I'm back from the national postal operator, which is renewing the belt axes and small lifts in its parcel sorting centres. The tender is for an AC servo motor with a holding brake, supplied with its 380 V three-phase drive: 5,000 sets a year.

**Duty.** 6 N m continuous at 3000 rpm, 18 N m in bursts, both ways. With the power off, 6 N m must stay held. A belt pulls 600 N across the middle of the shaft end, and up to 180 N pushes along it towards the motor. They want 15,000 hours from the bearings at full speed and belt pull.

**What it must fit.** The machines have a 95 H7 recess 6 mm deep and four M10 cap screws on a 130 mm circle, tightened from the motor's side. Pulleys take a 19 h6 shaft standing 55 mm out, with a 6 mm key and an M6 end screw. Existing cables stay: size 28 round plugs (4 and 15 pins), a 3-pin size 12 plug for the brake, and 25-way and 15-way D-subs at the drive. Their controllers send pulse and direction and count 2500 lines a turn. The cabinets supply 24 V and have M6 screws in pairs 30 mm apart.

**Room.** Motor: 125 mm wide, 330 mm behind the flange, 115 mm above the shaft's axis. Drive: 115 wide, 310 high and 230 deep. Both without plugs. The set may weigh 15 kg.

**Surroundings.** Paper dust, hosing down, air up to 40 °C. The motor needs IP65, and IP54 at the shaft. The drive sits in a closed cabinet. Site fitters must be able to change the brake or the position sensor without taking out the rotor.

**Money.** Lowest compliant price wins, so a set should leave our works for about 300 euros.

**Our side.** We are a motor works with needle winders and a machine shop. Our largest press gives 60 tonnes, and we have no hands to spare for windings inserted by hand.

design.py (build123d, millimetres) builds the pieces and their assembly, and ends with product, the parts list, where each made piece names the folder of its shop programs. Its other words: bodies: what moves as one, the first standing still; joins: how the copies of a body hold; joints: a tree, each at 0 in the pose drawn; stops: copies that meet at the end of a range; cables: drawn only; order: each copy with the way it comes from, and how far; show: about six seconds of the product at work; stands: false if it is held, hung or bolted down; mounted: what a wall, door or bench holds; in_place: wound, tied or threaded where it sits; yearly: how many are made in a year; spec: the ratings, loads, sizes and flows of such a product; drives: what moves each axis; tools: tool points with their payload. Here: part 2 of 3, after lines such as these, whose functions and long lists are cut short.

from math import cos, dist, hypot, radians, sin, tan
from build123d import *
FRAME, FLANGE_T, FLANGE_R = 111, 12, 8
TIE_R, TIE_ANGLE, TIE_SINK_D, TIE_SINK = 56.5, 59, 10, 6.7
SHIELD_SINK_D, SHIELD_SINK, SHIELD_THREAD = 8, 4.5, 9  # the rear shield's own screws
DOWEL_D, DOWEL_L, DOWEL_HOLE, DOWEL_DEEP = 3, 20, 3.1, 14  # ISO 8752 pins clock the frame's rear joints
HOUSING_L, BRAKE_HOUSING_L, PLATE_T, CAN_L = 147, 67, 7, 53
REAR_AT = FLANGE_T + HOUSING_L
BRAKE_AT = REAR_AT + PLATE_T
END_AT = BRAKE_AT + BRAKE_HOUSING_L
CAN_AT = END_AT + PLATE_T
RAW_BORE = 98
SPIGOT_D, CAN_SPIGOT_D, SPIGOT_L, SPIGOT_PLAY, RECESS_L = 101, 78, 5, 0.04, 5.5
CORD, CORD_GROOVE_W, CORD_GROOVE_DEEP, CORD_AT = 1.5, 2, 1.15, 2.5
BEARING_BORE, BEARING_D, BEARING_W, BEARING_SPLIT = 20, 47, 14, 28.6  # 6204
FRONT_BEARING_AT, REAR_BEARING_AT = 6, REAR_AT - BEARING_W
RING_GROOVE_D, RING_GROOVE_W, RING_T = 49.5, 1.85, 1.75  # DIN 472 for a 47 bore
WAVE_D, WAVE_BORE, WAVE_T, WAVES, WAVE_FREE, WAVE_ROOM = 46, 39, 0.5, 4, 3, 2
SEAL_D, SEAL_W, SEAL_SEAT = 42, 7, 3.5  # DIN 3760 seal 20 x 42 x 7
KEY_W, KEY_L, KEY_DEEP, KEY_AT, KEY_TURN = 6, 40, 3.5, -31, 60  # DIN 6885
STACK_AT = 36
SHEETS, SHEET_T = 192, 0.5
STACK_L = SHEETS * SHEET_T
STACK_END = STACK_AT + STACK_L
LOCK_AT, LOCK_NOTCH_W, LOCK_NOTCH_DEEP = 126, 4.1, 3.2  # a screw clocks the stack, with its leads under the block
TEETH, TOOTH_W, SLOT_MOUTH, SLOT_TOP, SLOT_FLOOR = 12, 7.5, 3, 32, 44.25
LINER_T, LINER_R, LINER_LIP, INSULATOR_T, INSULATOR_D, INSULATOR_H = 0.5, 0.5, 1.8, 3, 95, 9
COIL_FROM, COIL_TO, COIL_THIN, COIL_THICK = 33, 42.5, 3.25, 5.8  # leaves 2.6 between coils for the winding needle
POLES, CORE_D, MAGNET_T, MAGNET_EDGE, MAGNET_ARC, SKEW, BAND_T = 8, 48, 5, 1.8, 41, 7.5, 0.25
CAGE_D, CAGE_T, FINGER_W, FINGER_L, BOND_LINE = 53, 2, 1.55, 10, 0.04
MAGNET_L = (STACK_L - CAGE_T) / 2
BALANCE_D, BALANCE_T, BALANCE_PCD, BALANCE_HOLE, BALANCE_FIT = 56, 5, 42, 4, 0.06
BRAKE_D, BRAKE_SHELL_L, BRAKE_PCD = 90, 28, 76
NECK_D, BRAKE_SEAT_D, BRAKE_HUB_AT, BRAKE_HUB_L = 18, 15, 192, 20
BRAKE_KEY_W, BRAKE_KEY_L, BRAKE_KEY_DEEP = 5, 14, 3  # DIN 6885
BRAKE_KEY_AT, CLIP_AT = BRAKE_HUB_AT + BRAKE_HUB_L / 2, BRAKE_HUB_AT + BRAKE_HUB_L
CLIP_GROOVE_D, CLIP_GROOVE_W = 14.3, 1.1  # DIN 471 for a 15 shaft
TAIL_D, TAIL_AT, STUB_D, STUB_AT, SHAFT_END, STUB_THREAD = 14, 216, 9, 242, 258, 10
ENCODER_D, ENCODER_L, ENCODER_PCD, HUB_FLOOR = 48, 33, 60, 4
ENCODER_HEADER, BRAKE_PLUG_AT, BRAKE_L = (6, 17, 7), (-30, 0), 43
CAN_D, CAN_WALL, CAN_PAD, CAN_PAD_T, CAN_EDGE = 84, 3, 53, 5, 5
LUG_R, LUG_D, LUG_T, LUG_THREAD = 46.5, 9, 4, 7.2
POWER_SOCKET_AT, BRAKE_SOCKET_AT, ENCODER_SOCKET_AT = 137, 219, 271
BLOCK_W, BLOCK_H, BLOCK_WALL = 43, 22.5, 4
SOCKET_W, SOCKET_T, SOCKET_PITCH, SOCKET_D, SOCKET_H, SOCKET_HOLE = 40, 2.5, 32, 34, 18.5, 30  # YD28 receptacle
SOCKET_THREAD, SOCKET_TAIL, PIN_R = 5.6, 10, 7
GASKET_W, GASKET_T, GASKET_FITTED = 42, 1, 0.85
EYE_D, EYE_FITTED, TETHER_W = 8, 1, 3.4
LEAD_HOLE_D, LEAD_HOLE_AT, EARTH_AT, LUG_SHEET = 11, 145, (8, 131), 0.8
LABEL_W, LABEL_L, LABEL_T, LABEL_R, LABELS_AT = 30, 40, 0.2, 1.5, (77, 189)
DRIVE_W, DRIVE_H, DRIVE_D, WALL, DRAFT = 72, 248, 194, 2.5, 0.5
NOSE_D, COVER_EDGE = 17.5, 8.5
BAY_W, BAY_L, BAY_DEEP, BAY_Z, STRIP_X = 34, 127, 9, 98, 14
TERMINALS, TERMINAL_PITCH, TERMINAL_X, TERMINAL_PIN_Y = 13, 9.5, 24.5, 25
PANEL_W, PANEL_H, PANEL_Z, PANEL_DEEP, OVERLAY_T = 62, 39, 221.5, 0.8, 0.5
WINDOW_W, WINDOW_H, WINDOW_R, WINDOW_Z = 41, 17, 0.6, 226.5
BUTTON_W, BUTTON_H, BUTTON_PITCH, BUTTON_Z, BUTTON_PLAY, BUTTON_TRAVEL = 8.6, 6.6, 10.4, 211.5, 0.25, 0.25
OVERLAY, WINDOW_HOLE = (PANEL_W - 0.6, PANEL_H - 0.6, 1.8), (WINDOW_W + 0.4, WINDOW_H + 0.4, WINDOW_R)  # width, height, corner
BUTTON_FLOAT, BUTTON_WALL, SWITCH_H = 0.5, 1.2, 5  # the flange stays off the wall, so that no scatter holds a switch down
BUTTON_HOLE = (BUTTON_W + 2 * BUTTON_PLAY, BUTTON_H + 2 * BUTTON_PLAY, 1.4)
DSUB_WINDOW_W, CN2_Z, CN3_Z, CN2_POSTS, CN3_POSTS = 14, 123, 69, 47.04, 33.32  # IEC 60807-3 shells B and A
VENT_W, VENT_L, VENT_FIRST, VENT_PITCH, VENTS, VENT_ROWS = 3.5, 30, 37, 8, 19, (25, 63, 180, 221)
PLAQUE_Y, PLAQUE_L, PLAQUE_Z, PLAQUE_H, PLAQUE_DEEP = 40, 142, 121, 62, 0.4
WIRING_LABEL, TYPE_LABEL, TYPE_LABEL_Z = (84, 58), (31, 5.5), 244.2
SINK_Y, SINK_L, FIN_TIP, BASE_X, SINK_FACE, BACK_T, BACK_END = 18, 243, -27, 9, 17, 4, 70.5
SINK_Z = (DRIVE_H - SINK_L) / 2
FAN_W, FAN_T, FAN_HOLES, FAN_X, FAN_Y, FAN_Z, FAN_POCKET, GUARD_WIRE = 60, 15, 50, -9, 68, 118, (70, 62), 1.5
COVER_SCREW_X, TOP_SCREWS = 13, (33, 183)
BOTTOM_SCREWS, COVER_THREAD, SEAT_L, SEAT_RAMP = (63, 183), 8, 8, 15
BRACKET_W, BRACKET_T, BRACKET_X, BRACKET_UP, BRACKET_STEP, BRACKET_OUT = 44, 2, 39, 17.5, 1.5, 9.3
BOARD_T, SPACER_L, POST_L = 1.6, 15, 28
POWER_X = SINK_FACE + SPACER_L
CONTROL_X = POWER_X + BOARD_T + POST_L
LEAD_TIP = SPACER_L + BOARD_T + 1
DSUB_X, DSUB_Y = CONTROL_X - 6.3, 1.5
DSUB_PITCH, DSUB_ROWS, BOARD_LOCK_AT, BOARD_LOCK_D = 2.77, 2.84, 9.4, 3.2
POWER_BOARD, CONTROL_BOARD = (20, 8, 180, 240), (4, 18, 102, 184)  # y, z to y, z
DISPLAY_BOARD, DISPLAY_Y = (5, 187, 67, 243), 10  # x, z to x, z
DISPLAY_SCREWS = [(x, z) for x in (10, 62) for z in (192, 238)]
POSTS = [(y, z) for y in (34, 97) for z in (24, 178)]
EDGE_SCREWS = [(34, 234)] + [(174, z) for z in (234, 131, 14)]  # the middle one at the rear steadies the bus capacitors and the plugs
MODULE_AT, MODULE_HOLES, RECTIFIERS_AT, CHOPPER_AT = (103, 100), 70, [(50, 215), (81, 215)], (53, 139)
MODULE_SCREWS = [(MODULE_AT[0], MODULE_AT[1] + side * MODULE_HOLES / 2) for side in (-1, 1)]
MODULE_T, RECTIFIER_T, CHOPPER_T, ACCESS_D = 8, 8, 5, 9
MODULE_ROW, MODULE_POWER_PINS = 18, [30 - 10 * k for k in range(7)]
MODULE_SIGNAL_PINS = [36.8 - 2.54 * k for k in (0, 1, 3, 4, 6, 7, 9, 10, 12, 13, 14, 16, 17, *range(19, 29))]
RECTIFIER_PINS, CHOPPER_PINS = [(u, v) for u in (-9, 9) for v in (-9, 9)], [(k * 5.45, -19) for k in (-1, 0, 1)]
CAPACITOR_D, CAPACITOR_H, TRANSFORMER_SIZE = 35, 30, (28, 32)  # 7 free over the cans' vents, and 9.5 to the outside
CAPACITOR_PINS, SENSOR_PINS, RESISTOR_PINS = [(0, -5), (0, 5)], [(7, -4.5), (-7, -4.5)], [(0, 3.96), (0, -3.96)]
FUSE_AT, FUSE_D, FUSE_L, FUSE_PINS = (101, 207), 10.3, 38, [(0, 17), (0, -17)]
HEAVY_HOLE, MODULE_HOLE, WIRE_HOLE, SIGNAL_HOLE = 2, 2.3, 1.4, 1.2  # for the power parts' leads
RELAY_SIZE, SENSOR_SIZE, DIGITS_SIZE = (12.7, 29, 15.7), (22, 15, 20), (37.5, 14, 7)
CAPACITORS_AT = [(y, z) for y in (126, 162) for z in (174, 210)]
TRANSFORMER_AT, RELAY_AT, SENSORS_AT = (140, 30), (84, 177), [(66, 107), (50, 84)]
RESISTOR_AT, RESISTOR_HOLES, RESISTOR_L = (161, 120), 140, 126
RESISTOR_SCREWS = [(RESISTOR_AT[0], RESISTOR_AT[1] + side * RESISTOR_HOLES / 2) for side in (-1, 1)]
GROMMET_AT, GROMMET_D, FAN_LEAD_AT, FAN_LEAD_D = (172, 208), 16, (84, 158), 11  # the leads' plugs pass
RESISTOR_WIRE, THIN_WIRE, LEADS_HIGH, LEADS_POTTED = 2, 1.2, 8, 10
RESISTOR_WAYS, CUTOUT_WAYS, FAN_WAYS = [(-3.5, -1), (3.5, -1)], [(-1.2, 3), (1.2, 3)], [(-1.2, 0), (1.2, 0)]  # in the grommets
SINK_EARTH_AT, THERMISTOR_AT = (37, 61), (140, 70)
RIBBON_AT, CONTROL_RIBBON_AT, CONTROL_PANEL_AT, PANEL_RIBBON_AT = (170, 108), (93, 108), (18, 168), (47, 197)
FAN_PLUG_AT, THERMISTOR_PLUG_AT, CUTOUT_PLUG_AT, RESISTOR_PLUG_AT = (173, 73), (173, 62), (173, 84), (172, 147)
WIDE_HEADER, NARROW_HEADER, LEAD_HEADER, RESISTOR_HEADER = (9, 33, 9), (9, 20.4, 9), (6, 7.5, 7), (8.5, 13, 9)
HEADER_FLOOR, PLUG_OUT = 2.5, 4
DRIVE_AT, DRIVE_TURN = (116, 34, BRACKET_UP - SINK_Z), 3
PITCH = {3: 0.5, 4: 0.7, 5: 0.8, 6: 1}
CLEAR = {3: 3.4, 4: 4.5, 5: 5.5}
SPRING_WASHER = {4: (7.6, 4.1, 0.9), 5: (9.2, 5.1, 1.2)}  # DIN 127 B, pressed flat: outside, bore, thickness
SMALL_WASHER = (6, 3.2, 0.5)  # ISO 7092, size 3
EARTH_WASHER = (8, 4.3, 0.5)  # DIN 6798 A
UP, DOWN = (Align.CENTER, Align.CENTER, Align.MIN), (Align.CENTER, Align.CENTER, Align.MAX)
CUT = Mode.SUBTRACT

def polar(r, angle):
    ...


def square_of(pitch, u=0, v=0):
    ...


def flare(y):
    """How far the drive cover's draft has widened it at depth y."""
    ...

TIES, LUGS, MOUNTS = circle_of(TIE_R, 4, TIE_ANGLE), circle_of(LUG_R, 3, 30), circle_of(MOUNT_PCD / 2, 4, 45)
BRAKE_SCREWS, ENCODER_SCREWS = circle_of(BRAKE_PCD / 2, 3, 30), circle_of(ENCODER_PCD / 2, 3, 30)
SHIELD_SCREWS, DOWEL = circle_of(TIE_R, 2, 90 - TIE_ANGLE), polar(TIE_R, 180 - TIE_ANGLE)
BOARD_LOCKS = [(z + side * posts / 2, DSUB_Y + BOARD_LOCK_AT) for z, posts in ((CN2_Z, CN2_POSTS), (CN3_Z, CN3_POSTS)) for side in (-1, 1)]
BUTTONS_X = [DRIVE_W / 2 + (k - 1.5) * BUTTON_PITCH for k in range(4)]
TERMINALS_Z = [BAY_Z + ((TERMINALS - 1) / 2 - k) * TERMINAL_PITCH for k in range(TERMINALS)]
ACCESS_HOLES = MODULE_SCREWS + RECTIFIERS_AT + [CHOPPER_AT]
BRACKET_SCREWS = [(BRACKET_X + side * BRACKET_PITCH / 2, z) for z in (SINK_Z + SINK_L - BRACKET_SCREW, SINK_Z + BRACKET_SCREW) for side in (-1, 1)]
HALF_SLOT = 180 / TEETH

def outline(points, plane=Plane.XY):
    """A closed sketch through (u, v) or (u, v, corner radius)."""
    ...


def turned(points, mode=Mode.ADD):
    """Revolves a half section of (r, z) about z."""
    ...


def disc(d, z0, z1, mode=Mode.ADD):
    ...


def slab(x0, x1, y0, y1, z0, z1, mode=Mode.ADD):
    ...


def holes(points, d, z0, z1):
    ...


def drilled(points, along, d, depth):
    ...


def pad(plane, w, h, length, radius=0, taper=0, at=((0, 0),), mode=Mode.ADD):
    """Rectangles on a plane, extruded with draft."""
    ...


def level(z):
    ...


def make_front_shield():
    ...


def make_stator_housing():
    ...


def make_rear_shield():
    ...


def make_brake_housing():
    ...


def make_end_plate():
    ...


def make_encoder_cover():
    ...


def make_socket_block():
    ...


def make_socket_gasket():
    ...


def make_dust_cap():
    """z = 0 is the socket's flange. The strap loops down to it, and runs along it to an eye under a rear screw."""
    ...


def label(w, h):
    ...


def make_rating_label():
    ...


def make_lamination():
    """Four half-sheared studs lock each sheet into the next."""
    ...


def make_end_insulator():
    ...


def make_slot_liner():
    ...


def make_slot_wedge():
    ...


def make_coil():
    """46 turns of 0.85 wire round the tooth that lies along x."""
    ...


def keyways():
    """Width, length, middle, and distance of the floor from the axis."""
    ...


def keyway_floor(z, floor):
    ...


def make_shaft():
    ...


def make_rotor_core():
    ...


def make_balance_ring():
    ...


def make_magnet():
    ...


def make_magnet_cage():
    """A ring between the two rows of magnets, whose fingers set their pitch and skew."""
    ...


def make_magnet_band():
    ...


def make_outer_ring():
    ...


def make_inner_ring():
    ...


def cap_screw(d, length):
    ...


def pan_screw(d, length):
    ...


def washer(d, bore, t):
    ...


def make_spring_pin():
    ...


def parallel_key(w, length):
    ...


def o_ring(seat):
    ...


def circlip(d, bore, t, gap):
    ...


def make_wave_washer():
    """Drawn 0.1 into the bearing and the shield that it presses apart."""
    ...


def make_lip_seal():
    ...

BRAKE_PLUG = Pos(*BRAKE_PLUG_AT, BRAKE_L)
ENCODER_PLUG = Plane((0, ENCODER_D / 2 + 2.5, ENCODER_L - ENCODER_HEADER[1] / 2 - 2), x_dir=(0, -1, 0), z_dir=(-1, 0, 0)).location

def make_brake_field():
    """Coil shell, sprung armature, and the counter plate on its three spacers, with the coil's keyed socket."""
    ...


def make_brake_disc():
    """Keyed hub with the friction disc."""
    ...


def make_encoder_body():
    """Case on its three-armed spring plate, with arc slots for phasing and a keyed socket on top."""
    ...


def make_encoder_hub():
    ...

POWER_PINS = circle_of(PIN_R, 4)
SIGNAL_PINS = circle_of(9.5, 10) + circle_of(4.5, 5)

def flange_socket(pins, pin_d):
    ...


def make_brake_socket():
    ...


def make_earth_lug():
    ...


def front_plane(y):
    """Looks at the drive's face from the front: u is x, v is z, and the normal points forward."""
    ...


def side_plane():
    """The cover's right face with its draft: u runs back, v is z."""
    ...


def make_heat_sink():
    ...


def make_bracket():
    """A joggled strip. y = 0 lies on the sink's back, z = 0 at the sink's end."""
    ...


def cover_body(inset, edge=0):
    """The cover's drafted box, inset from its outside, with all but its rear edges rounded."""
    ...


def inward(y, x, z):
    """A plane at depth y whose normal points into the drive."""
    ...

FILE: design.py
def make_cover():
    with BuildPart() as cover:
        add(cover_body(0, 1.2))
        add(cover_body(WALL, 0.6), mode=CUT)
        slab(-5, COVER_EDGE, NOSE_D, DRIVE_D, -5, DRIVE_H + 5, CUT)
        # terminal bay, open to the left for the wires
        pad(inward(1, (BAY_W + WALL + 1) / 2, BAY_Z), BAY_W + WALL - 1, BAY_L + 2 * WALL, BAY_DEEP + WALL - 1, taper=1)
        pad(inward(0, BAY_W / 2 - 1, BAY_Z), BAY_W + 2, BAY_L, BAY_DEEP, taper=1, mode=CUT)
        slab(STRIP_X, BAY_W - 0.3, 0, NOSE_D, BAY_Z - BAY_L / 2 + 0.3, BAY_Z + BAY_L / 2 - 0.3, CUT)
        # display panel, keys and sockets
        pad(front_plane(0), PANEL_W, PANEL_H, -PANEL_DEEP, 2, at=[(DRIVE_W / 2, PANEL_Z)], mode=CUT)
        pad(front_plane(0), WINDOW_W - 3, WINDOW_H - 3, -WALL, at=[(DRIVE_W / 2, WINDOW_Z)], mode=CUT)
        pad(front_plane(0), *BUTTON_HOLE[:2], -WALL, BUTTON_HOLE[2], at=[(x, BUTTON_Z) for x in BUTTONS_X], mode=CUT)
        for z, posts in ((CN2_Z, CN2_POSTS), (CN3_Z, CN3_POSTS)):
            pad(front_plane(0), DSUB_WINDOW_W, posts + 7.5, -WALL, 0.6, at=[(DSUB_X, z)], mode=CUT)
        with Locations(*[inward(WALL, x, z).location for x, z in DISPLAY_SCREWS]):
            Cone(3.1, 2.95, DISPLAY_Y - WALL, align=UP)
            Cone(1.1, 1.17, DISPLAY_Y - WALL, align=UP, mode=CUT)
        # vents and the recess for the labels
        vents = [(VENT_FIRST + k * VENT_PITCH, z) for k in range(VENTS) for z in VENT_ROWS]
        pad(Plane.YZ.offset(DRIVE_W - WALL - 1), VENT_W, VENT_L, 3 * WALL, at=vents, mode=CUT)
        pad(side_plane().offset(-PLAQUE_DEEP), PLAQUE_L, PLAQUE_H, 1, 2, at=[(PLAQUE_Y + PLAQUE_L / 2, PLAQUE_Z)], mode=CUT)
        # seats that bear on the sink's ends, ramped where they ride onto it, and their screw holes
        for screws, z, way in ((TOP_SCREWS, SINK_Z + SINK_L, 1), (BOTTOM_SCREWS, SINK_Z, -1)):
            for y in screws:
                front, rear, rise = y - SEAT_L / 2, y + SEAT_L / 2, flare(y + 2 * SEAT_L)
                seat = [(front, z), (rear, z), (rear + rise / tan(radians(SEAT_RAMP)), z + way * rise), (rear, z + way * WALL), (front, z + way * WALL)]
                extrude(outline(seat, Plane.YZ.offset(COVER_EDGE)), SINK_FACE - COVER_EDGE, dir=(1, 0, 0))
                drilled([(COVER_SCREW_X, y, z)], (0, 0, way), CLEAR[3], 2 * WALL)
                drilled([(COVER_SCREW_X, y, z + way * screw_seat(y))], (0, 0, way), 6.4, WALL)
    return cover.part


def screw_seat(y):
    """The cover's thickness under the head of the screw at depth y."""
    return round(WALL + flare(y) - 0.15, 1)


def make_overlay():
    with BuildPart() as overlay:
        with BuildSketch():
            RectangleRounded(*OVERLAY)
            with Locations((0, WINDOW_Z - PANEL_Z)):
                RectangleRounded(*WINDOW_HOLE, mode=CUT)
            with Locations(*[(x - DRIVE_W / 2, BUTTON_Z - PANEL_Z) for x in BUTTONS_X]):
                RectangleRounded(*BUTTON_HOLE, mode=CUT)
        extrude(amount=OVERLAY_T)
    return overlay.part


def make_display_window():
    with BuildPart() as window:
        pad(Plane.XY, WINDOW_W, WINDOW_H, OVERLAY_T, WINDOW_R)
    return window.part


def make_button():
    """z = 0 is the flange's face, which lies behind the cover's wall; the stem bears on the switch."""
    top, stem = BUTTON_FLOAT + WALL + 0.5, DISPLAY_Y - SWITCH_H - WALL - BUTTON_FLOAT
    with BuildPart() as button:
        pad(level(-BUTTON_WALL), BUTTON_W + 1, BUTTON_H + 2.4, BUTTON_WALL, 1.2)
        pad(Plane.XY, BUTTON_W, BUTTON_H, top, 1.2, 1)
        fillet(button.edges().group_by(Axis.Z)[-1], 0.4)
        pad(level(-BUTTON_WALL), BUTTON_W - 2 * BUTTON_WALL, BUTTON_H - 2 * BUTTON_WALL, top, 0.5, 1, mode=CUT)
        with Locations((0, 0, -stem)):
            Cone(0.9, 1, stem + top - 1, align=UP)
    return button.part


def make_wiring_label():
    return label(*WIRING_LABEL)


def make_type_label():
    return label(*TYPE_LABEL)


def bare_board(box, screws):
    with BuildPart() as board:
        slab(box[0], box[2], box[1], box[3], 0, BOARD_T)
        holes(screws, 3.2, 0, BOARD_T)
    return board.part


def swapped(point):
    """The control board faces the power board, so its x is the drive's z and its y the drive's y."""
    return point[1], point[0]


def make_power_board():
    with BuildPart() as board:
        add(bare_board(POWER_BOARD, POSTS + EDGE_SCREWS))
        holes(ACCESS_HOLES, ACCESS_D, 0, BOARD_T)
        holes([(TERMINAL_PIN_Y, z) for z in TERMINALS_Z], HEAVY_HOLE, 0, BOARD_T)
        holes([SINK_EARTH_AT], 4.3, 0, BOARD_T)
        holes([(MODULE_AT[0] - MODULE_ROW, MODULE_AT[1] + v) for v in MODULE_POWER_PINS], MODULE_HOLE, 0, BOARD_T)
        holes([(MODULE_AT[0] + MODULE_ROW, MODULE_AT[1] + v) for v in MODULE_SIGNAL_PINS], SIGNAL_HOLE, 0, BOARD_T)
        for places, pins in ((CAPACITORS_AT, CAPACITOR_PINS), (SENSORS_AT, SENSOR_PINS), ([RESISTOR_PLUG_AT], RESISTOR_PINS), ([FUSE_AT], FUSE_PINS)):
            with Locations(*places):
                holes(pins, HEAVY_HOLE, 0, BOARD_T)
        for places, pins in ((RECTIFIERS_AT, RECTIFIER_PINS), ([CHOPPER_AT], CHOPPER_PINS)):
            with Locations(*places):
                holes(pins, WIRE_HOLE, 0, BOARD_T)
    return board.part


def make_control_board():
    return bare_board(swapped(CONTROL_BOARD[:2]) + swapped(CONTROL_BOARD[2:]), [swapped(p) for p in POSTS] + BOARD_LOCKS)


def make_display_board():
    return bare_board(DISPLAY_BOARD, DISPLAY_SCREWS)


# ---- Drive: bought units

def make_terminal_strip():
    """Right-angle barrier strip, in the drive's coordinates. Its foot lies on the power board's underside."""
    half = TERMINALS * TERMINAL_PITCH / 2 + 0.6
    with BuildPart() as strip:
        slab(STRIP_X + 0.5, BAY_W - 0.8, 0.5, NOSE_D - 1, BAY_Z - half, BAY_Z + half)
        slab(TERMINAL_X - 3, POWER_X, NOSE_D - 1, TERMINAL_PIN_Y + 3, BAY_Z - half, BAY_Z + half)
        with Locations(*[(0, 0, z) for z in TERMINALS_Z]):
            slab(STRIP_X, BAY_W - 2.5, 0, 8, 0.6 - TERMINAL_PITCH / 2, TERMINAL_PITCH / 2 - 0.6, CUT)
        drilled([(TERMINAL_X, 8, z) for z in TERMINALS_Z], (0, 1, 0), 3, 7)
    return strip.part


def make_terminal_screw():
    """M3 screw with its captive clamping plate."""
    with BuildPart() as screw:
        with Locations((0, 0, 1.6)):
            add(pan_screw(3, 7))
        slab(-3.3, 3.3, -3.3, 3.3, 0.8, 1.6)
        slab(-7, 4, -2.7, 2.7, 0, 0.8)
    return screw.part


def dsub_face(long, wide):
    lean = wide * tan(radians(10))
    return outline([(-wide / 2, -long / 2, 2), (wide / 2, lean - long / 2, 2), (wide / 2, long / 2 - lean, 2), (-wide / 2, long / 2, 2)])


def dsub_shell(posts):
    """Flange, D-shaped shroud and two jack posts; z points out of the drive."""
    with BuildPart() as shell:
        pad(level(-1), 12.5, posts + 6, 1, 1)
        extrude(dsub_face(posts - 8.2, 7.9), 6)
        extrude(dsub_face(posts - 9.2, 6.9), 6, both=True, mode=CUT)
        with GridLocations(0, posts, 1, 2):
            disc(4.8, 0, 5.5)
        holes([(0, -posts / 2), (0, posts / 2)], 2.8, 0.5, 5.5)
    return shell.part


def dsub_insert(posts, ways):
    """The body, with two board locks that take the plug's force and earth the shell."""
    with BuildPart() as insert:
        slab(-6.3, 6.3, -posts / 2 - 3, posts / 2 + 3, -14, -1)
        extrude(Pos(0, 0, -1) * dsub_face(posts - 9.2, 6.9), 7.2)
        holes([((k % 2 - 0.5) * DSUB_ROWS, (k - (ways - 1) / 2) * DSUB_PITCH / 2) for k in range(ways)], 1.3, 1, 6.2)
        with BuildSketch(Plane.YZ):
            with Locations((-posts / 2, -BOARD_LOCK_AT), (posts / 2, -BOARD_LOCK_AT)):
                Circle(BOARD_LOCK_D / 2 - 0.05)
        extrude(amount=CONTROL_X - DSUB_X + BOARD_T + 1.5)
    return insert.part


def make_fan_frame():
    """z = 0 lies on the cut-down fins."""
    with BuildPart() as frame:
        pad(Plane.XY, FAN_W, FAN_W, FAN_T, 4)
        disc(FAN_W - 2.5, 0, FAN_T, CUT)
        Box(FAN_W - 1, 3, 2, align=UP)
        Box(3, FAN_W - 1, 2, align=UP)
        disc(26, 0, 2)
        disc(20, 2, FAN_T - 3)
        holes(square_of(FAN_HOLES), CLEAR[4], 0, FAN_T)
    return frame.part


def make_fan_impeller():
    with BuildPart() as impeller:
        disc(26, 3, FAN_T - 1)
        for k in range(7):
            with BuildSketch(Plane.YZ.rotated((0, 0, k * 360 / 7)).offset(11)):
                with Locations((0, FAN_T / 2 + 1)):
                    Rectangle(11, 1, rotation=50)
            with BuildSketch(Plane.YZ.rotated((0, 0, k * 360 / 7)).offset(26)):
                with Locations((0, FAN_T / 2 + 1)):
                    Rectangle(19, 1, rotation=28)
            loft()
        disc(20.1, 2, FAN_T - 2.9, CUT)
    return impeller.part


def make_fan_guard():
    """Four rings under two bent wires, which are cranked down to their eyes."""
    eye, low, high = FAN_HOLES / 2, GUARD_WIRE / 2, 2 * GUARD_WIRE
    with BuildPart() as guard:
        for side in (-1, 1):
            leg = [(eye - 2, eye - 2, low), (eye - 3.2, eye - 3.2, low), (eye - 5.4, eye - 5.4, high)]
            with BuildLine() as wire:
                FilletPolyline(*[(side * x, y, z) for x, y, z in leg], (0, 0, high), *[(side * x, -y, z) for x, y, z in leg[::-1]], radius=2)
            with BuildSketch(Plane(wire.line @ 0, z_dir=wire.line % 0)):
                Circle(GUARD_WIRE / 2 - 0.05)
            sweep(path=wire.line)
        with Locations((0, 0, GUARD_WIRE + 0.4)):
            for d in (14, 27, 40, 53):
                Torus(d / 2, GUARD_WIRE / 2)
        with Locations(*square_of(FAN_HOLES)):
            disc(8, 0, GUARD_WIRE)
        holes(square_of(FAN_HOLES), CLEAR[4], 0, GUARD_WIRE)
    return guard.part


def hex_post(length, d=3):
    """Male and female; z = 0 is the shoulder."""
    with BuildPart() as post:
        with BuildSketch():
            RegularPolygon({3: 5.5, 4: 7}[d] / 2, 6, major_radius=False)
        extrude(amount=length)
        disc(d, -6, 0)
        disc(d, length - 7, length, CUT)
    return post.part


def make_inverter_module():
    """Six IGBTs with their drivers. z = 0 lies on the sink, and the leads pass through the board."""
    with BuildPart() as module:
        pad(Plane.XY, 31, 79, MODULE_T, 2)
        holes([(0, -MODULE_HOLES / 2), (0, MODULE_HOLES / 2)], CLEAR[4], 0, MODULE_T)
        for side, wide, rows in ((-1, 2, MODULE_POWER_PINS), (1, 0.8, MODULE_SIGNAL_PINS)):
            with Locations(*[(side * MODULE_ROW, v, 0) for v in rows]):
                slab(-0.3, 0.3, -wide / 2, wide / 2, 5, LEAD_TIP)
                slab(*sorted((0, -side * 3)), -wide / 2, wide / 2, 5, 5.6)
    return module.part


def make_rectifier():
    with BuildPart() as bridge:
        pad(Plane.XY, 28.5, 28.5, RECTIFIER_T, 3)
        disc(5, 0, RECTIFIER_T, CUT)
        with Locations(*RECTIFIER_PINS):
            disc(1.2, RECTIFIER_T, LEAD_TIP)
    return bridge.part


def make_chopper():
    with BuildPart() as igbt:
        slab(-8, 8, -15, 6, 0, CHOPPER_T)
        disc(3.5, 0, CHOPPER_T, CUT)
        with Locations(*CHOPPER_PINS):
            slab(-0.6, 0.6, -0.3, 0.3, 3, LEAD_TIP)
            slab(-0.6, 0.6, 0, 4.5, 3, 3.6)
    return igbt.part


def make_bus_capacitor():
    r, h = CAPACITOR_D / 2, CAPACITOR_H
    with BuildPart() as can:
        turned([(0, 0), (r, 0, 1), (r, 3), (r - 0.8, 4), (r, 5), (r, h, 1), (r - 3, h), (r - 3, h - 0.4), (0, h - 0.4)])
    return can.part


def make_bus_fuse():
    with BuildPart() as fuse:
        with Locations((0, 0, FUSE_D / 2 + 1)):
            Cylinder(FUSE_D / 2, FUSE_L, rotation=(90, 0, 0))
        with Locations(*FUSE_PINS):
            Box(4, 3, 3, align=UP)
    return fuse.part


def make_transformer():
    with BuildPart() as transformer:
        Box(*TRANSFORMER_SIZE, 4, align=UP)
        slab(-4, 4, -14, 14, 4, 26)
        pad(level(8), 20, 19, 14, 4)
    return transformer.part


def moulded_case(w, length, h):
    with BuildPart() as case:
        pad(Plane.XY, w, length, h, 1)
    return case.part


def make_braking_resistor():
    """Its insulated leads end deep in the potting."""
    with BuildPart() as resistor:
        pad(Plane.XY, 40, RESISTOR_HOLES + 12, 2, 2)
        pad(level(2), 40, RESISTOR_L, 10)
        holes([(0, -RESISTOR_HOLES / 2), (0, RESISTOR_HOLES / 2)], CLEAR[4], 0, 2)
        for ways, wire in ((RESISTOR_WAYS, RESISTOR_WIRE), (CUTOUT_WAYS, THIN_WIRE)):
            drilled([(GROMMET_AT[0] - RESISTOR_AT[0] + u, -RESISTOR_L / 2, LEADS_HIGH) for u, _ in ways], (0, 1, 0), wire, LEADS_POTTED)
    return resistor.part


def make_grommet():
    """Shuts the sink's hole and grips each lead; it is slit to take leads that have their plugs."""
    r, t = GROMMET_D / 2, SINK_FACE - BASE_X
    with BuildPart() as grommet:
        turned([(0, -1.5), (r + 2.5, -1.5), (r + 2.5, 0), (r, 0), (r, t), (r + 0.6, t), (r - 0.4, t + 2), (0, t + 2)])
        disc(GROMMET_D - 2.8, t - 2, t + 2, CUT)
        holes(RESISTOR_WAYS, RESISTOR_WIRE, -1.5, t)
        holes(CUTOUT_WAYS, THIN_WIRE, -1.5, t)
    return grommet.part


def lead_bush(hole, length, ways, way_d):
    """A flanged rubber bush, a little over its hole's size; z = 0 is the wall's face."""
    r = hole / 2
    with BuildPart() as bush:
        turned([(0, -length), (r - 0.3, -length), (1.03 * r, 1 - length), (1.03 * r, 0), (r + 1.2, 0), (r + 1.2, 1.2), (0, 1.2)])
        holes(ways, way_d, -length, 1.2)
    return bush.part


def make_thermistor():
    with BuildPart() as probe:
        disc(7, 0, LUG_SHEET)
        slab(0, 5, -2, 2, 0, LUG_SHEET)
        slab(5, 13, -2, 2, 0, 4)
        disc(3.4, 0, LUG_SHEET, CUT)
    return probe.part


def header(w, length, h):
    """A shrouded board socket with a keyway."""
    with BuildPart() as shroud:
        Box(w, length, h, align=UP)
        slab(1 - w / 2, w / 2 - 1, 1 - length / 2, length / 2 - 1, HEADER_FLOOR, h, CUT)
        slab(-w / 2, 0, -1.6, 1.6, HEADER_FLOOR, h, CUT)
    return shroud.part


def plug(w, length, h):
    with BuildPart() as body:
        slab(1 - w / 2, w / 2 - 1, 1 - length / 2, length / 2 - 1, HEADER_FLOOR, h + PLUG_OUT)
        slab(0.2 - w / 2, 0, -1.4, 1.4, HEADER_FLOOR, h)
    return body.part


def ribbon_pins(ways):
    """The contacts of an IEC 60603-13 header in their order: the odd row lies at the keyway, and pin 1 at +y."""
    return [(1.27 if k % 2 else -1.27, ((ways / 2 - 1) / 2 - k // 2) * 2.54) for k in range(ways)]


# ---- Where things stand

MOTOR = Plane((0, 0, FRAME / 2), x_dir=(-1, 0, 0), z_dir=(0, 1, 0)).location
DRIVE = Pos(DRIVE_AT) * Rot(0, 0, DRIVE_TURN)
FLIP = Rot(180, 0, 0)
POWER_SEAT = FRAME / 2 + BLOCK_H + 2 * GASKET_FITTED
SIGNAL_SEAT, BRAKE_SEAT = CAN_PAD + GASKET_FITTED, FRAME / 2 + GASKET_FITTED


def axial(z, point=(0, 0), turn=0):
    return MOTOR * Pos(*point, z) * Rot(0, 0, turn)


def on_top(height, z, x=0):
    """Upright on the motor, at that height above its axis."""
    return MOTOR * Pos(x, height, z) * Rot(-90, 0, 0)


def rightward(x, point=(0, 0)):
    """In the drive at (y, z), with the piece's z pointing away from the fins."""
    return DRIVE * Plane.YZ.offset(x).location * Pos(*point)


def forward(y, point=(0, 0)):
    """In the drive at (x, z), with the piece's z pointing out of the front."""
    return DRIVE * front_plane(y).location * Pos(*point)


def on_power(point):
    return rightward(POWER_X + BOARD_T, point)


def on_control(point):
    return rightward(CONTROL_X, point) * FLIP


def on_plaque(y, z):
    return DRIVE * side_plane().location * Pos(y, z, -PLAQUE_DEEP)


SHAFT = axial(0, turn=KEY_TURN)
FAN = rightward(FAN_X, (FAN_Y, FAN_Z)) * FLIP
POWER_PLACE, DISPLAY_PLACE = rightward(POWER_X), forward(DISPLAY_Y + BOARD_T)
CONTROL_PLACE = DRIVE * Plane((CONTROL_X + BOARD_T, 0, 0), x_dir=(0, 0, 1), z_dir=(-1, 0, 0)).location
# Both headers of a ribbon have pin 1 at the same edge of it.
WIDE_ENDS = [on_power(RIBBON_AT) * Rot(0, 0, 180), on_control(CONTROL_RIBBON_AT)]
NARROW_ENDS = [on_control(CONTROL_PANEL_AT), forward(DISPLAY_Y + BOARD_T, PANEL_RIBBON_AT) * FLIP * Rot(0, 0, 90)]
MAGNET_PLACES = [axial(STACK_AT + row * (MAGNET_L + CAGE_T), turn=k * 360 / POLES + row * SKEW) for row in (0, 1) for k in range(POLES)]
MOTOR_EARTH = on_top(FRAME / 2, EARTH_AT[1], EARTH_AT[0]) * Rot(0, 0, 195)

if __name__ == "__main__":
    lamination, insulator, liner, wedge, coil = make_lamination(), make_end_insulator(), make_slot_liner(), make_slot_wedge(), make_coil()
    magnet, balance_ring, gasket, dust_cap = make_magnet(), make_balance_ring(), make_socket_gasket(), make_dust_cap()
    rating_label, bracket, button, spring_pin = make_rating_label(), make_bracket(), make_button(), make_spring_pin()
    outer_ring, inner_ring = make_outer_ring(), make_inner_ring()
    terminal_screw, rectifier, capacitor = make_terminal_screw(), make_rectifier(), make_bus_capacitor()
    m3x6, m3x10 = pan_screw(3, 6), pan_screw(3, 10)
    washer3, over3 = washer(*SMALL_WASHER), Pos(0, 0, SMALL_WASHER[2])
    lock4, lock5 = washer(*SPRING_WASHER[4]), washer(*SPRING_WASHER[5])
    over4, over5 = Pos(0, 0, SPRING_WASHER[4][2]), Pos(0, 0, SPRING_WASHER[5][2])
    front_seats, rear_seats = [axial(TIE_SINK, p) * FLIP for p in TIES], [axial(CAN_AT, p) for p in TIES]
    brake_seats, hub_seat = [axial(BRAKE_AT + BRAKE_SHELL_L, p) for p in BRAKE_SCREWS], axial(SHAFT_END + HUB_FLOOR)
    module_seats = [rightward(SINK_FACE + MODULE_T, p) for p in MODULE_SCREWS + RECTIFIERS_AT]
    fan_seats = [FAN * Pos(*p, FAN_T + GUARD_WIRE) for p in square_of(FAN_HOLES)]
    power_seats, signal_seats = [[on_top(h + SOCKET_T + EYE_FITTED * (x < 0 < v), z + v, x) for x, v in square_of(SOCKET_PITCH)]
                                 for h, z in ((POWER_SEAT, POWER_SOCKET_AT), (SIGNAL_SEAT, ENCODER_SOCKET_AT))]
    cover_seats = ([DRIVE * Pos(COVER_SCREW_X, y, SINK_Z + SINK_L + screw_seat(y)) for y in TOP_SCREWS]
                   + [DRIVE * Pos(COVER_SCREW_X, y, SINK_Z - screw_seat(y)) * FLIP for y in BOTTOM_SCREWS])
    spacer, post = hex_post(SPACER_L), hex_post(POST_L)
    with BuildPart() as switch:
        Box(6, 6, 3.5, align=UP)
        disc(3.56, 2 - BUTTON_TRAVEL, 3.5, CUT)
    with BuildPart() as plunger:
        disc(3.5, 2, SWITCH_H)
    lead_ends = [on_power(p) for p in (FAN_PLUG_AT, THERMISTOR_PLUG_AT, CUTOUT_PLUG_AT)]
    assembly = Compound(children=[
        axial(FLANGE_T) * make_stator_housing(),  # Stator housing-1
        axial(0) * make_front_shield(),  # Front shield-1
        axial(REAR_AT) * make_rear_shield(),  # Rear shield-1
        axial(BRAKE_AT) * make_brake_housing(),  # Brake housing-1
        axial(END_AT) * make_end_plate(),  # End plate-1
        axial(CAN_AT) * make_encoder_cover(),  # Encoder cover-1
        *[seat * over5 * cap_screw(5, 16) for seat in front_seats],  # Front screw
        *[seat * over5 * cap_screw(5, 90) for seat in rear_seats],  # Rear screw
        *[seat * lock5 for seat in front_seats + rear_seats],  # Shield lock washer

        *[seat * lock4 for seat in [hub_seat, *brake_seats, *module_seats, on_power(SINK_EARTH_AT), *fan_seats]],  # Lock washer
        *[axial(BRAKE_AT - SHIELD_SINK, p) * cap_screw(4, 10) for p in SHIELD_SCREWS],  # Rear shield screw
        *[axial(z, DOWEL) * spring_pin for z in (REAR_AT + (PLATE_T - DOWEL_L) / 2, CAN_AT - DOWEL_L)],  # Spring pin
        *[axial(CAN_AT + LUG_T, p) * cap_screw(4, 10) for p in LUGS],  # Encoder cover screw
        *[axial(z) * o_ring(SPIGOT_D) for z in (FLANGE_T + CORD_AT, REAR_AT - CORD_AT, BRAKE_AT + CORD_AT, END_AT - CORD_AT)],  # Housing O-ring
        axial(CAN_AT + CORD_AT) * o_ring(CAN_SPIGOT_D),  # Cover O-ring-1
        *[axial(STACK_AT + k * SHEET_T) * lamination for k in range(SHEETS)],  # Stator lamination
        *[place * insulator for place in (axial(STACK_AT) * FLIP, axial(STACK_END))],  # End insulator
        *[axial(STACK_AT - INSULATOR_T, turn=(2 * k + 1) * HALF_SLOT) * liner for k in range(TEETH)],  # Slot liner
        *[axial(STACK_AT + STACK_L / 2, turn=2 * k * HALF_SLOT) * coil for k in range(TEETH)],  # Stator coil
        *[axial(STACK_AT + STACK_L / 2, turn=(2 * k + 1) * HALF_SLOT) * wedge for k in range(TEETH)],  # Slot wedge
        SHAFT * make_shaft(),  # Shaft-1
        axial(STACK_AT) * make_rotor_core(),  # Rotor core-1
        *[axial(z) * balance_ring for z in (STACK_AT - BALANCE_T, STACK_END)],  # Balance ring
        axial(STACK_AT + MAGNET_L) * make_magnet_cage(),  # Magnet cage-1
        *[place * magnet for place in MAGNET_PLACES],  # Rotor magnet
        axial(STACK_AT) * make_magnet_band(),  # Magnet band-1
        *[axial(z) * outer_ring for z in (FRONT_BEARING_AT, REAR_BEARING_AT)],  # Bearing outer ring
        *[axial(z) * inner_ring for z in (FRONT_BEARING_AT, REAR_BEARING_AT)],  # Bearing inner ring
        axial(FRONT_BEARING_AT + BEARING_W) * circlip(RING_GROOVE_D, 41.5, RING_T, 9),  # Retaining ring-1
        axial(REAR_AT) * make_wave_washer(),  # Wave washer-1
        axial(SEAL_SEAT - SEAL_W) * make_lip_seal(),  # Lip seal-1
        SHAFT * keyway_floor(*keyways()[0][2:]).location * parallel_key(KEY_W, KEY_L),  # Shaft key-1
        SHAFT * keyway_floor(*keyways()[1][2:]).location * parallel_key(BRAKE_KEY_W, BRAKE_KEY_L),  # Brake key-1
        axial(BRAKE_AT) * make_brake_field(),  # Brake field-1
        SHAFT * Pos(0, 0, BRAKE_HUB_AT) * make_brake_disc(),  # Brake disc-1
        axial(CLIP_AT) * circlip(19, CLIP_GROOVE_D, 1, 2),  # Brake circlip-1
        *[seat * over4 * cap_screw(4, 35) for seat in brake_seats],  # Brake screw
        axial(BRAKE_AT) * BRAKE_PLUG * plug(*LEAD_HEADER),  # Brake plug-1
        axial(CAN_AT) * make_encoder_body(),  # Encoder body-1
        axial(CAN_AT) * ENCODER_PLUG * plug(*ENCODER_HEADER),  # Encoder plug-1
        axial(STUB_AT) * make_encoder_hub(),  # Encoder hub-1
        hub_seat * over4 * cap_screw(4, 12),  # Encoder hub screw-1
        *[axial(CAN_AT + 0.5, p) * m3x6 for p in ENCODER_SCREWS],  # Encoder screw
        on_top(FRAME / 2, LEAD_HOLE_AT) * lead_bush(LEAD_HOLE_D, 7, [(0, 0)], LEAD_HOLE_D - 2),  # Phase lead bush-1
        on_top(FRAME / 2 + GASKET_FITTED, POWER_SOCKET_AT) * make_socket_block(),  # Socket block-1
        *[on_top(h - (GASKET_T + GASKET_FITTED) / 2, z) * gasket for h, z in ((FRAME / 2 + GASKET_FITTED, POWER_SOCKET_AT), (POWER_SEAT, POWER_SOCKET_AT), (SIGNAL_SEAT, ENCODER_SOCKET_AT))],  # Socket gasket
        on_top(POWER_SEAT, POWER_SOCKET_AT) * flange_socket(POWER_PINS, 2.5),  # Power socket-1
        on_top(SIGNAL_SEAT, ENCODER_SOCKET_AT) * flange_socket(SIGNAL_PINS, 1.5),  # Encoder socket-1
        on_top(BRAKE_SEAT, BRAKE_SOCKET_AT) * make_brake_socket(),  # Brake socket-1
        on_top(BRAKE_SEAT - (GASKET_T + GASKET_FITTED) / 2, BRAKE_SOCKET_AT) * washer(15, 12, GASKET_T),  # Brake socket seal-1
        *[seat * over3 * pan_screw(3, 32) for seat in power_seats],  # Power socket screw
        *[seat * over3 * m3x10 for seat in signal_seats],  # Encoder socket screw
        *[seat * washer3 for seat in power_seats + signal_seats + cover_seats],  # Small washer
        *[on_top(h + SOCKET_T, z) * dust_cap for h, z in ((POWER_SEAT, POWER_SOCKET_AT), (SIGNAL_SEAT, ENCODER_SOCKET_AT))],  # Dust cap
        MOTOR_EARTH * make_earth_lug(),  # Earth lug-1
        MOTOR_EARTH * Pos(0, 0, LUG_SHEET) * washer(*EARTH_WASHER),  # Earth washer-1
        MOTOR_EARTH * Pos(0, 0, LUG_SHEET + EARTH_WASHER[2]) * pan_screw(4, 6),  # Earth screw-1
        on_top(FRAME / 2, LOCK_AT) * cap_screw(4, 8),  # Stator lock screw-1
        *[on_top(FRAME / 2, z) * rating_label for z in LABELS_AT],  # Rating label
        DRIVE * make_heat_sink(),  # Heat sink-1
        *[DRIVE * Pos(BRACKET_X, DRIVE_D, z) * Rot(0, turn, 0) * bracket for z, turn in ((SINK_Z + SINK_L, 0), (SINK_Z, 180))],  # Bracket
        *[forward(DRIVE_D + BRACKET_T, p) * FLIP * pan_screw(4, 8) for p in BRACKET_SCREWS],  # Bracket screw
        FAN * make_fan_frame(),  # Fan frame-1
        FAN * make_fan_impeller(),  # Fan impeller-1
        FAN * Pos(0, 0, FAN_T) * make_fan_guard(),  # Fan guard-1
        *[seat * over4 * pan_screw(4, 40) for seat in fan_seats],  # Fan screw
        rightward(BASE_X, RESISTOR_AT) * FLIP * make_braking_resistor(),  # Braking resistor-1
        *[rightward(BASE_X - 2, p) * FLIP * pan_screw(4, 8) for p in RESISTOR_SCREWS],  # Resistor screw
        rightward(BASE_X, GROMMET_AT) * make_grommet(),  # Grommet-1
        rightward(SINK_FACE, FAN_LEAD_AT) * lead_bush(FAN_LEAD_D, 8, FAN_WAYS, THIN_WIRE),  # Fan lead bush-1
        rightward(SINK_FACE, THERMISTOR_AT) * make_thermistor(),  # Thermistor-1
        rightward(SINK_FACE + LUG_SHEET, THERMISTOR_AT) * m3x6,  # Thermistor screw-1
        *[rightward(SINK_FACE, p) * spacer for p in POSTS + EDGE_SCREWS],  # Board spacer
        rightward(SINK_FACE, SINK_EARTH_AT) * hex_post(SPACER_L, 4),  # Earth spacer-1
        POWER_PLACE * make_power_board(),  # Power board-1
        on_power(SINK_EARTH_AT) * over4 * pan_screw(4, 8),  # Board earth screw-1
        rightward(SINK_FACE, MODULE_AT) * make_inverter_module(),  # Inverter module-1
        *[rightward(SINK_FACE, p) * rectifier for p in RECTIFIERS_AT],  # Rectifier
        rightward(SINK_FACE, CHOPPER_AT) * make_chopper(),  # Chopper transistor-1
        *[seat * over4 * pan_screw(4, 16) for seat in module_seats],  # Module screw
        rightward(SINK_FACE + CHOPPER_T, CHOPPER_AT) * m3x10,  # Chopper screw-1
        *[on_power(p) * capacitor for p in CAPACITORS_AT],  # Bus capacitor
        on_power(FUSE_AT) * make_bus_fuse(),  # Bus fuse-1
        on_power(TRANSFORMER_AT) * make_transformer(),  # Transformer-1
        on_power(RELAY_AT) * moulded_case(*RELAY_SIZE),  # Precharge relay-1
        *[on_power(p) * moulded_case(*SENSOR_SIZE) for p in SENSORS_AT],  # Current sensor
        DRIVE * make_terminal_strip(),  # Terminal strip-1
        *[forward(8, (TERMINAL_X, z)) * terminal_screw for z in TERMINALS_Z],  # Terminal screw
        *[on_power(p) * post for p in POSTS],  # Board post
        *[on_power(p) * m3x6 for p in EDGE_SCREWS],  # Power board screw
        CONTROL_PLACE * make_control_board(),  # Control board-1
        *[rightward(CONTROL_X + BOARD_T, p) * m3x6 for p in POSTS],  # Control board screw
        forward(DSUB_Y, (DSUB_X, CN2_Z)) * dsub_shell(CN2_POSTS),  # CN2 shell-1
        forward(DSUB_Y, (DSUB_X, CN2_Z)) * dsub_insert(CN2_POSTS, 25),  # CN2 insert-1
        forward(DSUB_Y, (DSUB_X, CN3_Z)) * dsub_shell(CN3_POSTS),  # CN3 shell-1
        forward(DSUB_Y, (DSUB_X, CN3_Z)) * dsub_insert(CN3_POSTS, 15),  # CN3 insert-1
        *[place * header(*WIDE_HEADER) for place in WIDE_ENDS],  # Power ribbon header
        *[place * plug(*WIDE_HEADER) for place in WIDE_ENDS],  # Power ribbon plug
        *[place * header(*NARROW_HEADER) for place in NARROW_ENDS],  # Display ribbon header
        *[place * plug(*NARROW_HEADER) for place in NARROW_ENDS],  # Display ribbon plug
        *[place * header(*LEAD_HEADER) for place in lead_ends],  # Lead header
        *[place * plug(*LEAD_HEADER) for place in lead_ends],  # Lead plug
        on_power(RESISTOR_PLUG_AT) * header(*RESISTOR_HEADER),  # Resistor header-1
        on_power(RESISTOR_PLUG_AT) * plug(*RESISTOR_HEADER),  # Resistor plug-1
        DRIVE * make_cover(),  # Drive cover-1
        *[seat * over3 * m3x10 for seat in cover_seats],  # Cover screw
        forward(PANEL_DEEP, (DRIVE_W / 2, PANEL_Z)) * make_overlay(),  # Overlay-1
        forward(PANEL_DEEP, (DRIVE_W / 2, WINDOW_Z)) * make_display_window(),  # Display window-1
        *[forward(WALL + BUTTON_FLOAT, (x, BUTTON_Z)) * button for x in BUTTONS_X[::3]],  # Blue button
        *[forward(WALL + BUTTON_FLOAT, (x, BUTTON_Z)) * button for x in BUTTONS_X[1:3]],  # Grey button
        DISPLAY_PLACE * make_display_board(),  # Display board-1
        forward(DISPLAY_Y, (DRIVE_W / 2, WINDOW_Z)) * moulded_case(*DIGITS_SIZE),  # LED display-1
        *[forward(DISPLAY_Y, (x, BUTTON_Z)) * switch.part for x in BUTTONS_X],  # Switch body
        *[forward(DISPLAY_Y, (x, BUTTON_Z)) * plunger.part for x in BUTTONS_X],  # Switch plunger
        *[forward(DISPLAY_Y + BOARD_T, p) * FLIP * pan_screw(2.9, 8) for p in DISPLAY_SCREWS],  # Display screw
        forward(0, (DRIVE_W / 2 - 1, TYPE_LABEL_Z)) * make_type_label(),  # Type label-1
        on_plaque(PLAQUE_Y + 2 + WIRING_LABEL[0] / 2, PLAQUE_Z) * make_wiring_label(),  # Wiring label-1
        on_plaque(PLAQUE_Y + 5 + WIRING_LABEL[0] + LABEL_W / 2, PLAQUE_Z - 9) * rating_label,  # Rating label-3
    ])


# ---- The product

def spot(place, x=0, y=0, z=0):
    return [round(v, 3) for v in (place * Pos(x, y, z)).position]


def way(place, x=0, y=0, z=0):
    return [round(v, 6) for v in (place * Pos(x, y, z)).position - place.position]


def copies(name, last, first=1):
    return [f"{name}-{k}" for k in range(first, last + 1)]


def put(names, direction=None, travel=40):
    step = {"put": [names] if isinstance(names, str) else names}
    return step | {"from": direction, "travel": travel} if direction else step


def made(folder, material, finish, **more):
    return {"folder": folder, "material": material, "finish": finish, **more}


def unit(name, material, finish, grams, **more):
    return {"bought": name, "material": material, "finish": finish, "grams": grams, **more}


def thread(male, d, start, end, pitch=0.5):
    return {"male": male, "d": d, "pitch": pitch, "from": start, "to": end}


def post_unit(length, grams, d=3):
    ends = [thread(True, d, [0, 0, 0], [0, 0, -6], PITCH[d]), thread(False, d, [0, 0, length], [0, 0, length - 7], PITCH[d])]
    return unit(f"hexagon spacer, male-female, M{d} x {length}", "brass", "brass", grams, threads=ends)


def cable(d, colour, place, *points):
    """A lead through (point, direction) pairs in the motor's or the drive's coordinates."""
    return {"d": d, "finish": f"{colour} plastic", "through": [["frame", spot(place, *p), way(place, *v)] for p, v in points]}


X, Y, Z, NX, NY, NZ = (1, 0, 0), (0, 1, 0), (0, 0, 1), (-1, 0, 0), (0, -1, 0), (0, 0, -1)
COIL_END = STACK_END + INSULATOR_T + (COIL_THIN + COIL_THICK) / 2
COIL_R = (COIL_FROM + COIL_TO) / 2


def jumper(first, last, r, rise):
    """A sleeved wire behind the stack from one coil to another, counted from the tooth on x."""
    a, b = 2 * first * HALF_SLOT + 4, 2 * last * HALF_SLOT - 4
    arc = [((*polar(r, t), COIL_END + rise), (*polar(1, t + 90), 0)) for t in ([a + 14, (a + b) / 2, b - 14] if last - first > 1 else [(a + b) / 2])]
    return cable(1.2, "white", MOTOR, ((*polar(COIL_R, a), COIL_END), Z), *arc, ((*polar(COIL_R, b), COIL_END), NZ))


def slack(height):
    """Half a turn inside the block, so that the socket can be lifted for soldering."""
    return [((u, FRAME / 2 + height, POWER_SOCKET_AT - v), (-v, 0, -u)) for u, v in (polar(13, t) for t in (0, 90, 180))]


def phase_lead(colour, tooth, x, pin):
    """From the first coil of a phase, up through the housing and the block to its solder cup."""
    start = polar(COIL_R, 2 * tooth * HALF_SLOT)
    return cable(2, colour, MOTOR, ((*start, COIL_END), Z), ((x, RAW_BORE / 2 - 1, LEAD_HOLE_AT), Y), ((x, FRAME / 2 + 2, LEAD_HOLE_AT), Y),
                 *slack(2 * tooth + 2), ((pin[0], POWER_SEAT - SOCKET_TAIL, POWER_SOCKET_AT - pin[1]), Y))


def ribbon_cores(ways):
    return [(k - (ways - 1) / 2) * 1.27 for k in range(ways)]


def round_the_board(plug_at, size, shift=0):
    """The last points of a lead that comes from under the power board, round its rear edge, into a plug."""
    y, z, top = plug_at[0], plug_at[1] + shift, POWER_X + BOARD_T + size[2] + PLUG_OUT
    return [((POWER_X, POWER_BOARD[2] + 4, z), X), ((top, POWER_BOARD[2] + 5, z), X), ((top + 7, y + 6, z), NY), ((top, y, z), NX)]


def through_grommet(u, v):
    """The first points of a lead that leaves the braking resistor's end and passes the sink in its own way of the grommet."""
    y, z = GROMMET_AT[0] + u, GROMMET_AT[1] + v
    potted = [((BASE_X - LEADS_HIGH, y, RESISTOR_AT[1] + RESISTOR_L / 2 - deep), Z) for deep in (LEADS_POTTED, 0)]
    return [*potted, ((BASE_X - 10, y, z - 8), Z), ((BASE_X - 2, y, z), X), ((SINK_FACE + 1, y, z), X)]


FRONT, BACK, ABOVE, BELOW = way(MOTOR, z=-1), way(MOTOR, z=1), way(MOTOR, y=1), way(MOTOR, y=-1)
D_RIGHT, D_LEFT, D_BACK, D_FRONT, D_TOP, D_UNDER = (way(DRIVE, *v) for v in (X, NX, Y, NY, Z, NZ))
BUTTONS = ["Blue button-1", "Grey button-1", "Grey button-2", "Blue button-2"]
LAMINATIONS, COILS, LINERS = copies("Stator lamination", SHEETS), copies("Stator coil", TEETH), copies("Slot liner", TEETH)
WEDGES, MAGNETS = copies("Slot wedge", TEETH), copies("Rotor magnet", 2 * POLES)
ON_POWER = [*copies("Bus capacitor", 4), "Bus fuse-1", "Transformer-1", "Precharge relay-1", *copies("Current sensor", 2), "Power ribbon header-1", *copies("Lead header", 3), "Resistor header-1"]
ON_SINK = ["Inverter module-1", *copies("Rectifier", 2), "Chopper transistor-1"]
ON_CONTROL = ["CN2 insert-1", "CN3 insert-1", "Power ribbon header-2", "Display ribbon header-1"]
BRAKE = "spring-applied holding brake 8 N m, 24 V 20 W, 90 x 38"
ENCODER = "optical encoder 2500 lines with U V W tracks, 5 V 1 W, 48 mm, hollow shaft 9"
FAN_UNIT, SWITCH, STRIP = "fan with brushless motor, 60 x 60 x 15, 12 V 2 W", "tactile switch 6 x 6 x 5, 1.6 N", "barrier terminal strip 13 ways, 9.5 pitch, 600 V 25 A, right angle"
CN2, CN3 = "D-sub socket 25 ways, right angle", "D-sub socket 15 ways, right angle"
PLUG_TOP = WIDE_HEADER[2] + PLUG_OUT
GAP_X = (SINK_FACE + POWER_X) / 2

product = {
    "name": "AC servo motor 110ST-M06030 with brake, and its 380 V drive",
    "yearly": 5000,
    "pieces": {
        "Front shield": made("front_shield", "aluminium A356", "aluminium", inside="black paint"),  # black all over but for its turned face
        "Stator housing": made("stator_housing", "aluminium 6063-T6", "black paint"),
        "Rear shield": made("rear_shield", "aluminium A380", "black paint"),
        "Brake housing": made("brake_housing", "aluminium 6063-T6", "black paint"),
        "End plate": made("end_plate", "aluminium A380", "black paint"),
        "Encoder cover": made("encoder_cover", "aluminium A380", "black paint"),
        "Socket block": made("socket_block", "aluminium A380", "black paint"),
        "Stator lamination": made("stator_lamination", "electrical steel M400-50A", "steel"),  # non-oriented, to EN 10106
        "End insulator": made("end_insulator", "PBT-GF30 V0", "#e6dcc0 plastic"),
        "Slot liner": made("slot_liner", "PET", "white plastic"),
        "Slot wedge": made("slot_wedge", "PBT-GF30 V0", "#e6dcc0 plastic"),
        "Magnet cage": made("magnet_cage", "PBT-GF30 V0", "#e6dcc0 plastic"),
        "Shaft": made("shaft", "steel C45", "steel"),
        "Rotor core": made("rotor_core", "steel C45", "steel"),
        "Balance ring": made("balance_ring", "aluminium 6061-T6", "aluminium"),
        "Socket gasket": made("socket_gasket", "rubber NBR", "black rubber"),
        "Dust cap": made("dust_cap", "rubber NBR", "#2b2d33 rubber"),
        "Rating label": made("rating_label", "PET", "#d5dbe4 plastic"),
        "Heat sink": made("heat_sink", "aluminium 6063-T6", "aluminium"),
        "Bracket": made("bracket", "mild steel S235", "zinc steel"),
        "Drive cover": made("drive_cover", "ABS V0", "#474d5b plastic"),
        "Overlay": made("overlay", "PET", "#14171f plastic"),
        "Display window": made("display_window", "PC", "#720a1e plastic"),
        "Blue button": made("button", "ABS", "#2a72b8 plastic"),
        "Grey button": made("button", "ABS", "#9a9ea8 plastic"),
        "Type label": made("type_label", "PET", "#d5dbe4 plastic"),
        "Wiring label": made("wiring_label", "PET", "#d5dbe4 plastic"),
        "Power board": made("power_board", "FR4", "green plastic"),
        "Control board": made("control_board", "FR4", "green plastic"),
        "Display board": made("display_board", "FR4", "green plastic"),
        "Stator coil": unit("motor winding, enamelled copper wire 0.85 class F, 46 turns", "copper", "copper", 56),  # only the wire is bought, and the maker winds it
        "Rotor magnet": unit("motor magnet, NdFeB N38SH arc, R24 x 5 x 47", "NdFeB", "nickel", 26),
        "Magnet band": unit("glass-fibre banding tape with epoxy", "glass fibre", "#c9c08a plastic", 8),
        "Bearing outer ring": {"bought": "BEARING 6204"},
        "Bearing inner ring": {"bought": "BEARING 6204"},
        "Retaining ring": unit("circlip DIN 472 47 x 1.75", "spring steel", "blackened steel", 6, flexible=True),
        "Brake circlip": unit("circlip DIN 471 15 x 1", "spring steel", "blackened steel", 0.8, flexible=True),
        "Wave washer": unit(f"wave spring washer {WAVE_BORE} x {WAVE_D} x {WAVE_T}, {WAVES} waves, {WAVE_FREE} high when free, 150 N", "spring steel", "blackened steel", 1.8, flexible=True),
        "Lip seal": unit("shaft seal DIN 3760 AS 20 x 42 x 7", "rubber NBR", "black rubber", 11),
        "Housing O-ring": {"bought": "ORING 98x1.5"},
        "Cover O-ring": {"bought": "ORING 75x1.5"},
        "Shaft key": unit("parallel key DIN 6885 A 6 x 6 x 40", "steel C45", "steel", 11),
        "Brake key": unit("parallel key DIN 6885 A 5 x 5 x 14", "steel C45", "steel", 2.5),
        "Brake field": unit(BRAKE, "steel", "zinc steel", 1250),
        "Brake disc": unit(BRAKE, "steel", "blackened steel", 110),
        "Encoder body": unit(ENCODER, "aluminium", "black plastic", 95),
        "Encoder hub": unit(ENCODER, "stainless steel 303", "steel", 15),
        "Power socket": unit("circular connector YD28, 4 pins, 500 V 25 A", "zinc", "black paint", 55),
        "Encoder socket": unit("circular connector YD28, 15 pins, 5 A", "zinc", "black paint", 55),
        "Brake socket": unit("circular connector XS12, 3 pins, 5 A", "brass", "nickel", 11, threads=[thread(True, 12, [0, 0, 0], [0, 0, -6], 1)]),
        "Brake plug": unit("keyed plug JST XH, 2 ways, 3 A", "PA6", "white plastic", 0.2),
        "Encoder plug": unit("keyed plug, 2 x 8 ways at 2.0, 3 A", "PA6", "white plastic", 0.8),
        "Spring pin": unit("spring pin ISO 8752 3 x 20", "spring steel", "blackened steel", 0.7),
        "Small washer": unit("plain washer ISO 7092 3", "steel", "zinc steel", 0.1),
        "Earth lug": unit("ring terminal M4, 1.5 mm2", "copper", "tin", 0.8),
        "Brake socket seal": unit("flat sealing washer 12 x 15 x 1", "rubber NBR", "black rubber", 0.1),
        "Shield lock washer": unit("spring lock washer DIN 127 B 5", "spring steel", "blackened steel", 0.4),
        "Lock washer": unit("spring lock washer DIN 127 B 4", "spring steel", "blackened steel", 0.2),
        "Earth washer": unit("serrated lock washer DIN 6798 A 4.3", "spring steel", "zinc steel", 0.1),
        # The motor's screws that have no lock washer are set with medium threadlocker.
        "Stator lock screw": {"bought": "ISO4762 M4x8"},
        "Front screw": {"bought": "ISO4762 M5x16", "finish": "zinc steel"},
        "Rear screw": {"bought": "ISO4762 M5x90"},
        "Rear shield screw": {"bought": "ISO4762 M4x10"},
        "Encoder cover screw": {"bought": "ISO4762 M4x10"},
        "Encoder hub screw": {"bought": "ISO4762 M4x12"},
        "Brake screw": {"bought": "ISO4762 M4x35"},
        "Encoder screw": {"bought": "ISO7045 M3x6"},
        "Power socket screw": {"bought": "ISO7045 M3x32"},
        "Encoder socket screw": {"bought": "ISO7045 M3x10"},
        "Earth screw": {"bought": "ISO7045 M4x6"},
        "Board earth screw": {"bought": "ISO7045 M4x8"},
        "Bracket screw": {"bought": "ISO7045 M4x8"},
        "Resistor screw": {"bought": "ISO7045 M4x8"},
        "Fan screw": {"bought": "ISO7045 M4x40"},
        "Thermistor screw": {"bought": "ISO7045 M3x6"},
        "Module screw": {"bought": "ISO7045 M4x16"},
        "Chopper screw": {"bought": "ISO7045 M3x10"},
        "Power board screw": {"bought": "ISO7045 M3x6"},
        "Control board screw": {"bought": "ISO7045 M3x6"},
        "Cover screw": {"bought": "ISO7045 M3x10"},
        "Display screw": {"bought": "TAPPING 2.9x8"},
        "Board spacer": post_unit(SPACER_L, 3.3),
        "Earth spacer": post_unit(SPACER_L, 5.3, 4),
        "Board post": post_unit(POST_L, 6.2),
        "Fan frame": unit(FAN_UNIT, "PBT", "black plastic", 30),
        "Fan impeller": unit(FAN_UNIT, "PBT", "black plastic", 12),
        "Fan guard": unit("wire finger guard, 60 mm", "steel", "chrome", 10),
        "Braking resistor": unit("aluminium-clad braking resistor 80 ohm 80 W, with thermal cut-out contact 150 C and 1000 V leads", "aluminium", "aluminium", 150),
        "Grommet": unit("slit rubber grommet with four ways, for a 16 hole", "rubber NBR", "black rubber", 2.3),
        "Phase lead bush": unit("rubber sleeve grommet for an 11 hole", "rubber NBR", "black rubber", 0.4),
        "Fan lead bush": unit("slit rubber grommet with two ways, for an 11 hole", "rubber NBR", "black rubber", 1.1),
        "Thermistor": unit("thermistor NTC 10k in a ring lug", "copper", "tin", 1),
        "Inverter module": unit("inverter module PSS25SA2FT, 1200 V 25 A, 45 W loss", "epoxy", "black plastic", 46),
        "Rectifier": unit("bridge rectifier GBPC3516W, 1600 V 35 A", "epoxy", "black plastic", 16),
        "Chopper transistor": unit("MOSFET C2M0080120D, 1200 V 36 A, TO-247 with insulating pad", "epoxy", "black plastic", 6),
        "Bus capacitor": unit("electrolytic capacitor 470 uF 400 V, 35 x 30, 105 C, ripple 1.9 A at 105 C", "aluminium", "#1c2440 plastic", 42),
        "Bus fuse": unit("fuse 10 x 38 with solder tabs, 16 A, 1000 V DC", "ceramic", "white plastic", 9),
        "Transformer": unit("flyback transformer EE28, 15 V and 12 V", "ferrite", "#d9b92e plastic", 38),
        "Precharge relay": unit("power relay 16 A 440 V, coil 15 V", "PBT", "black plastic", 13),
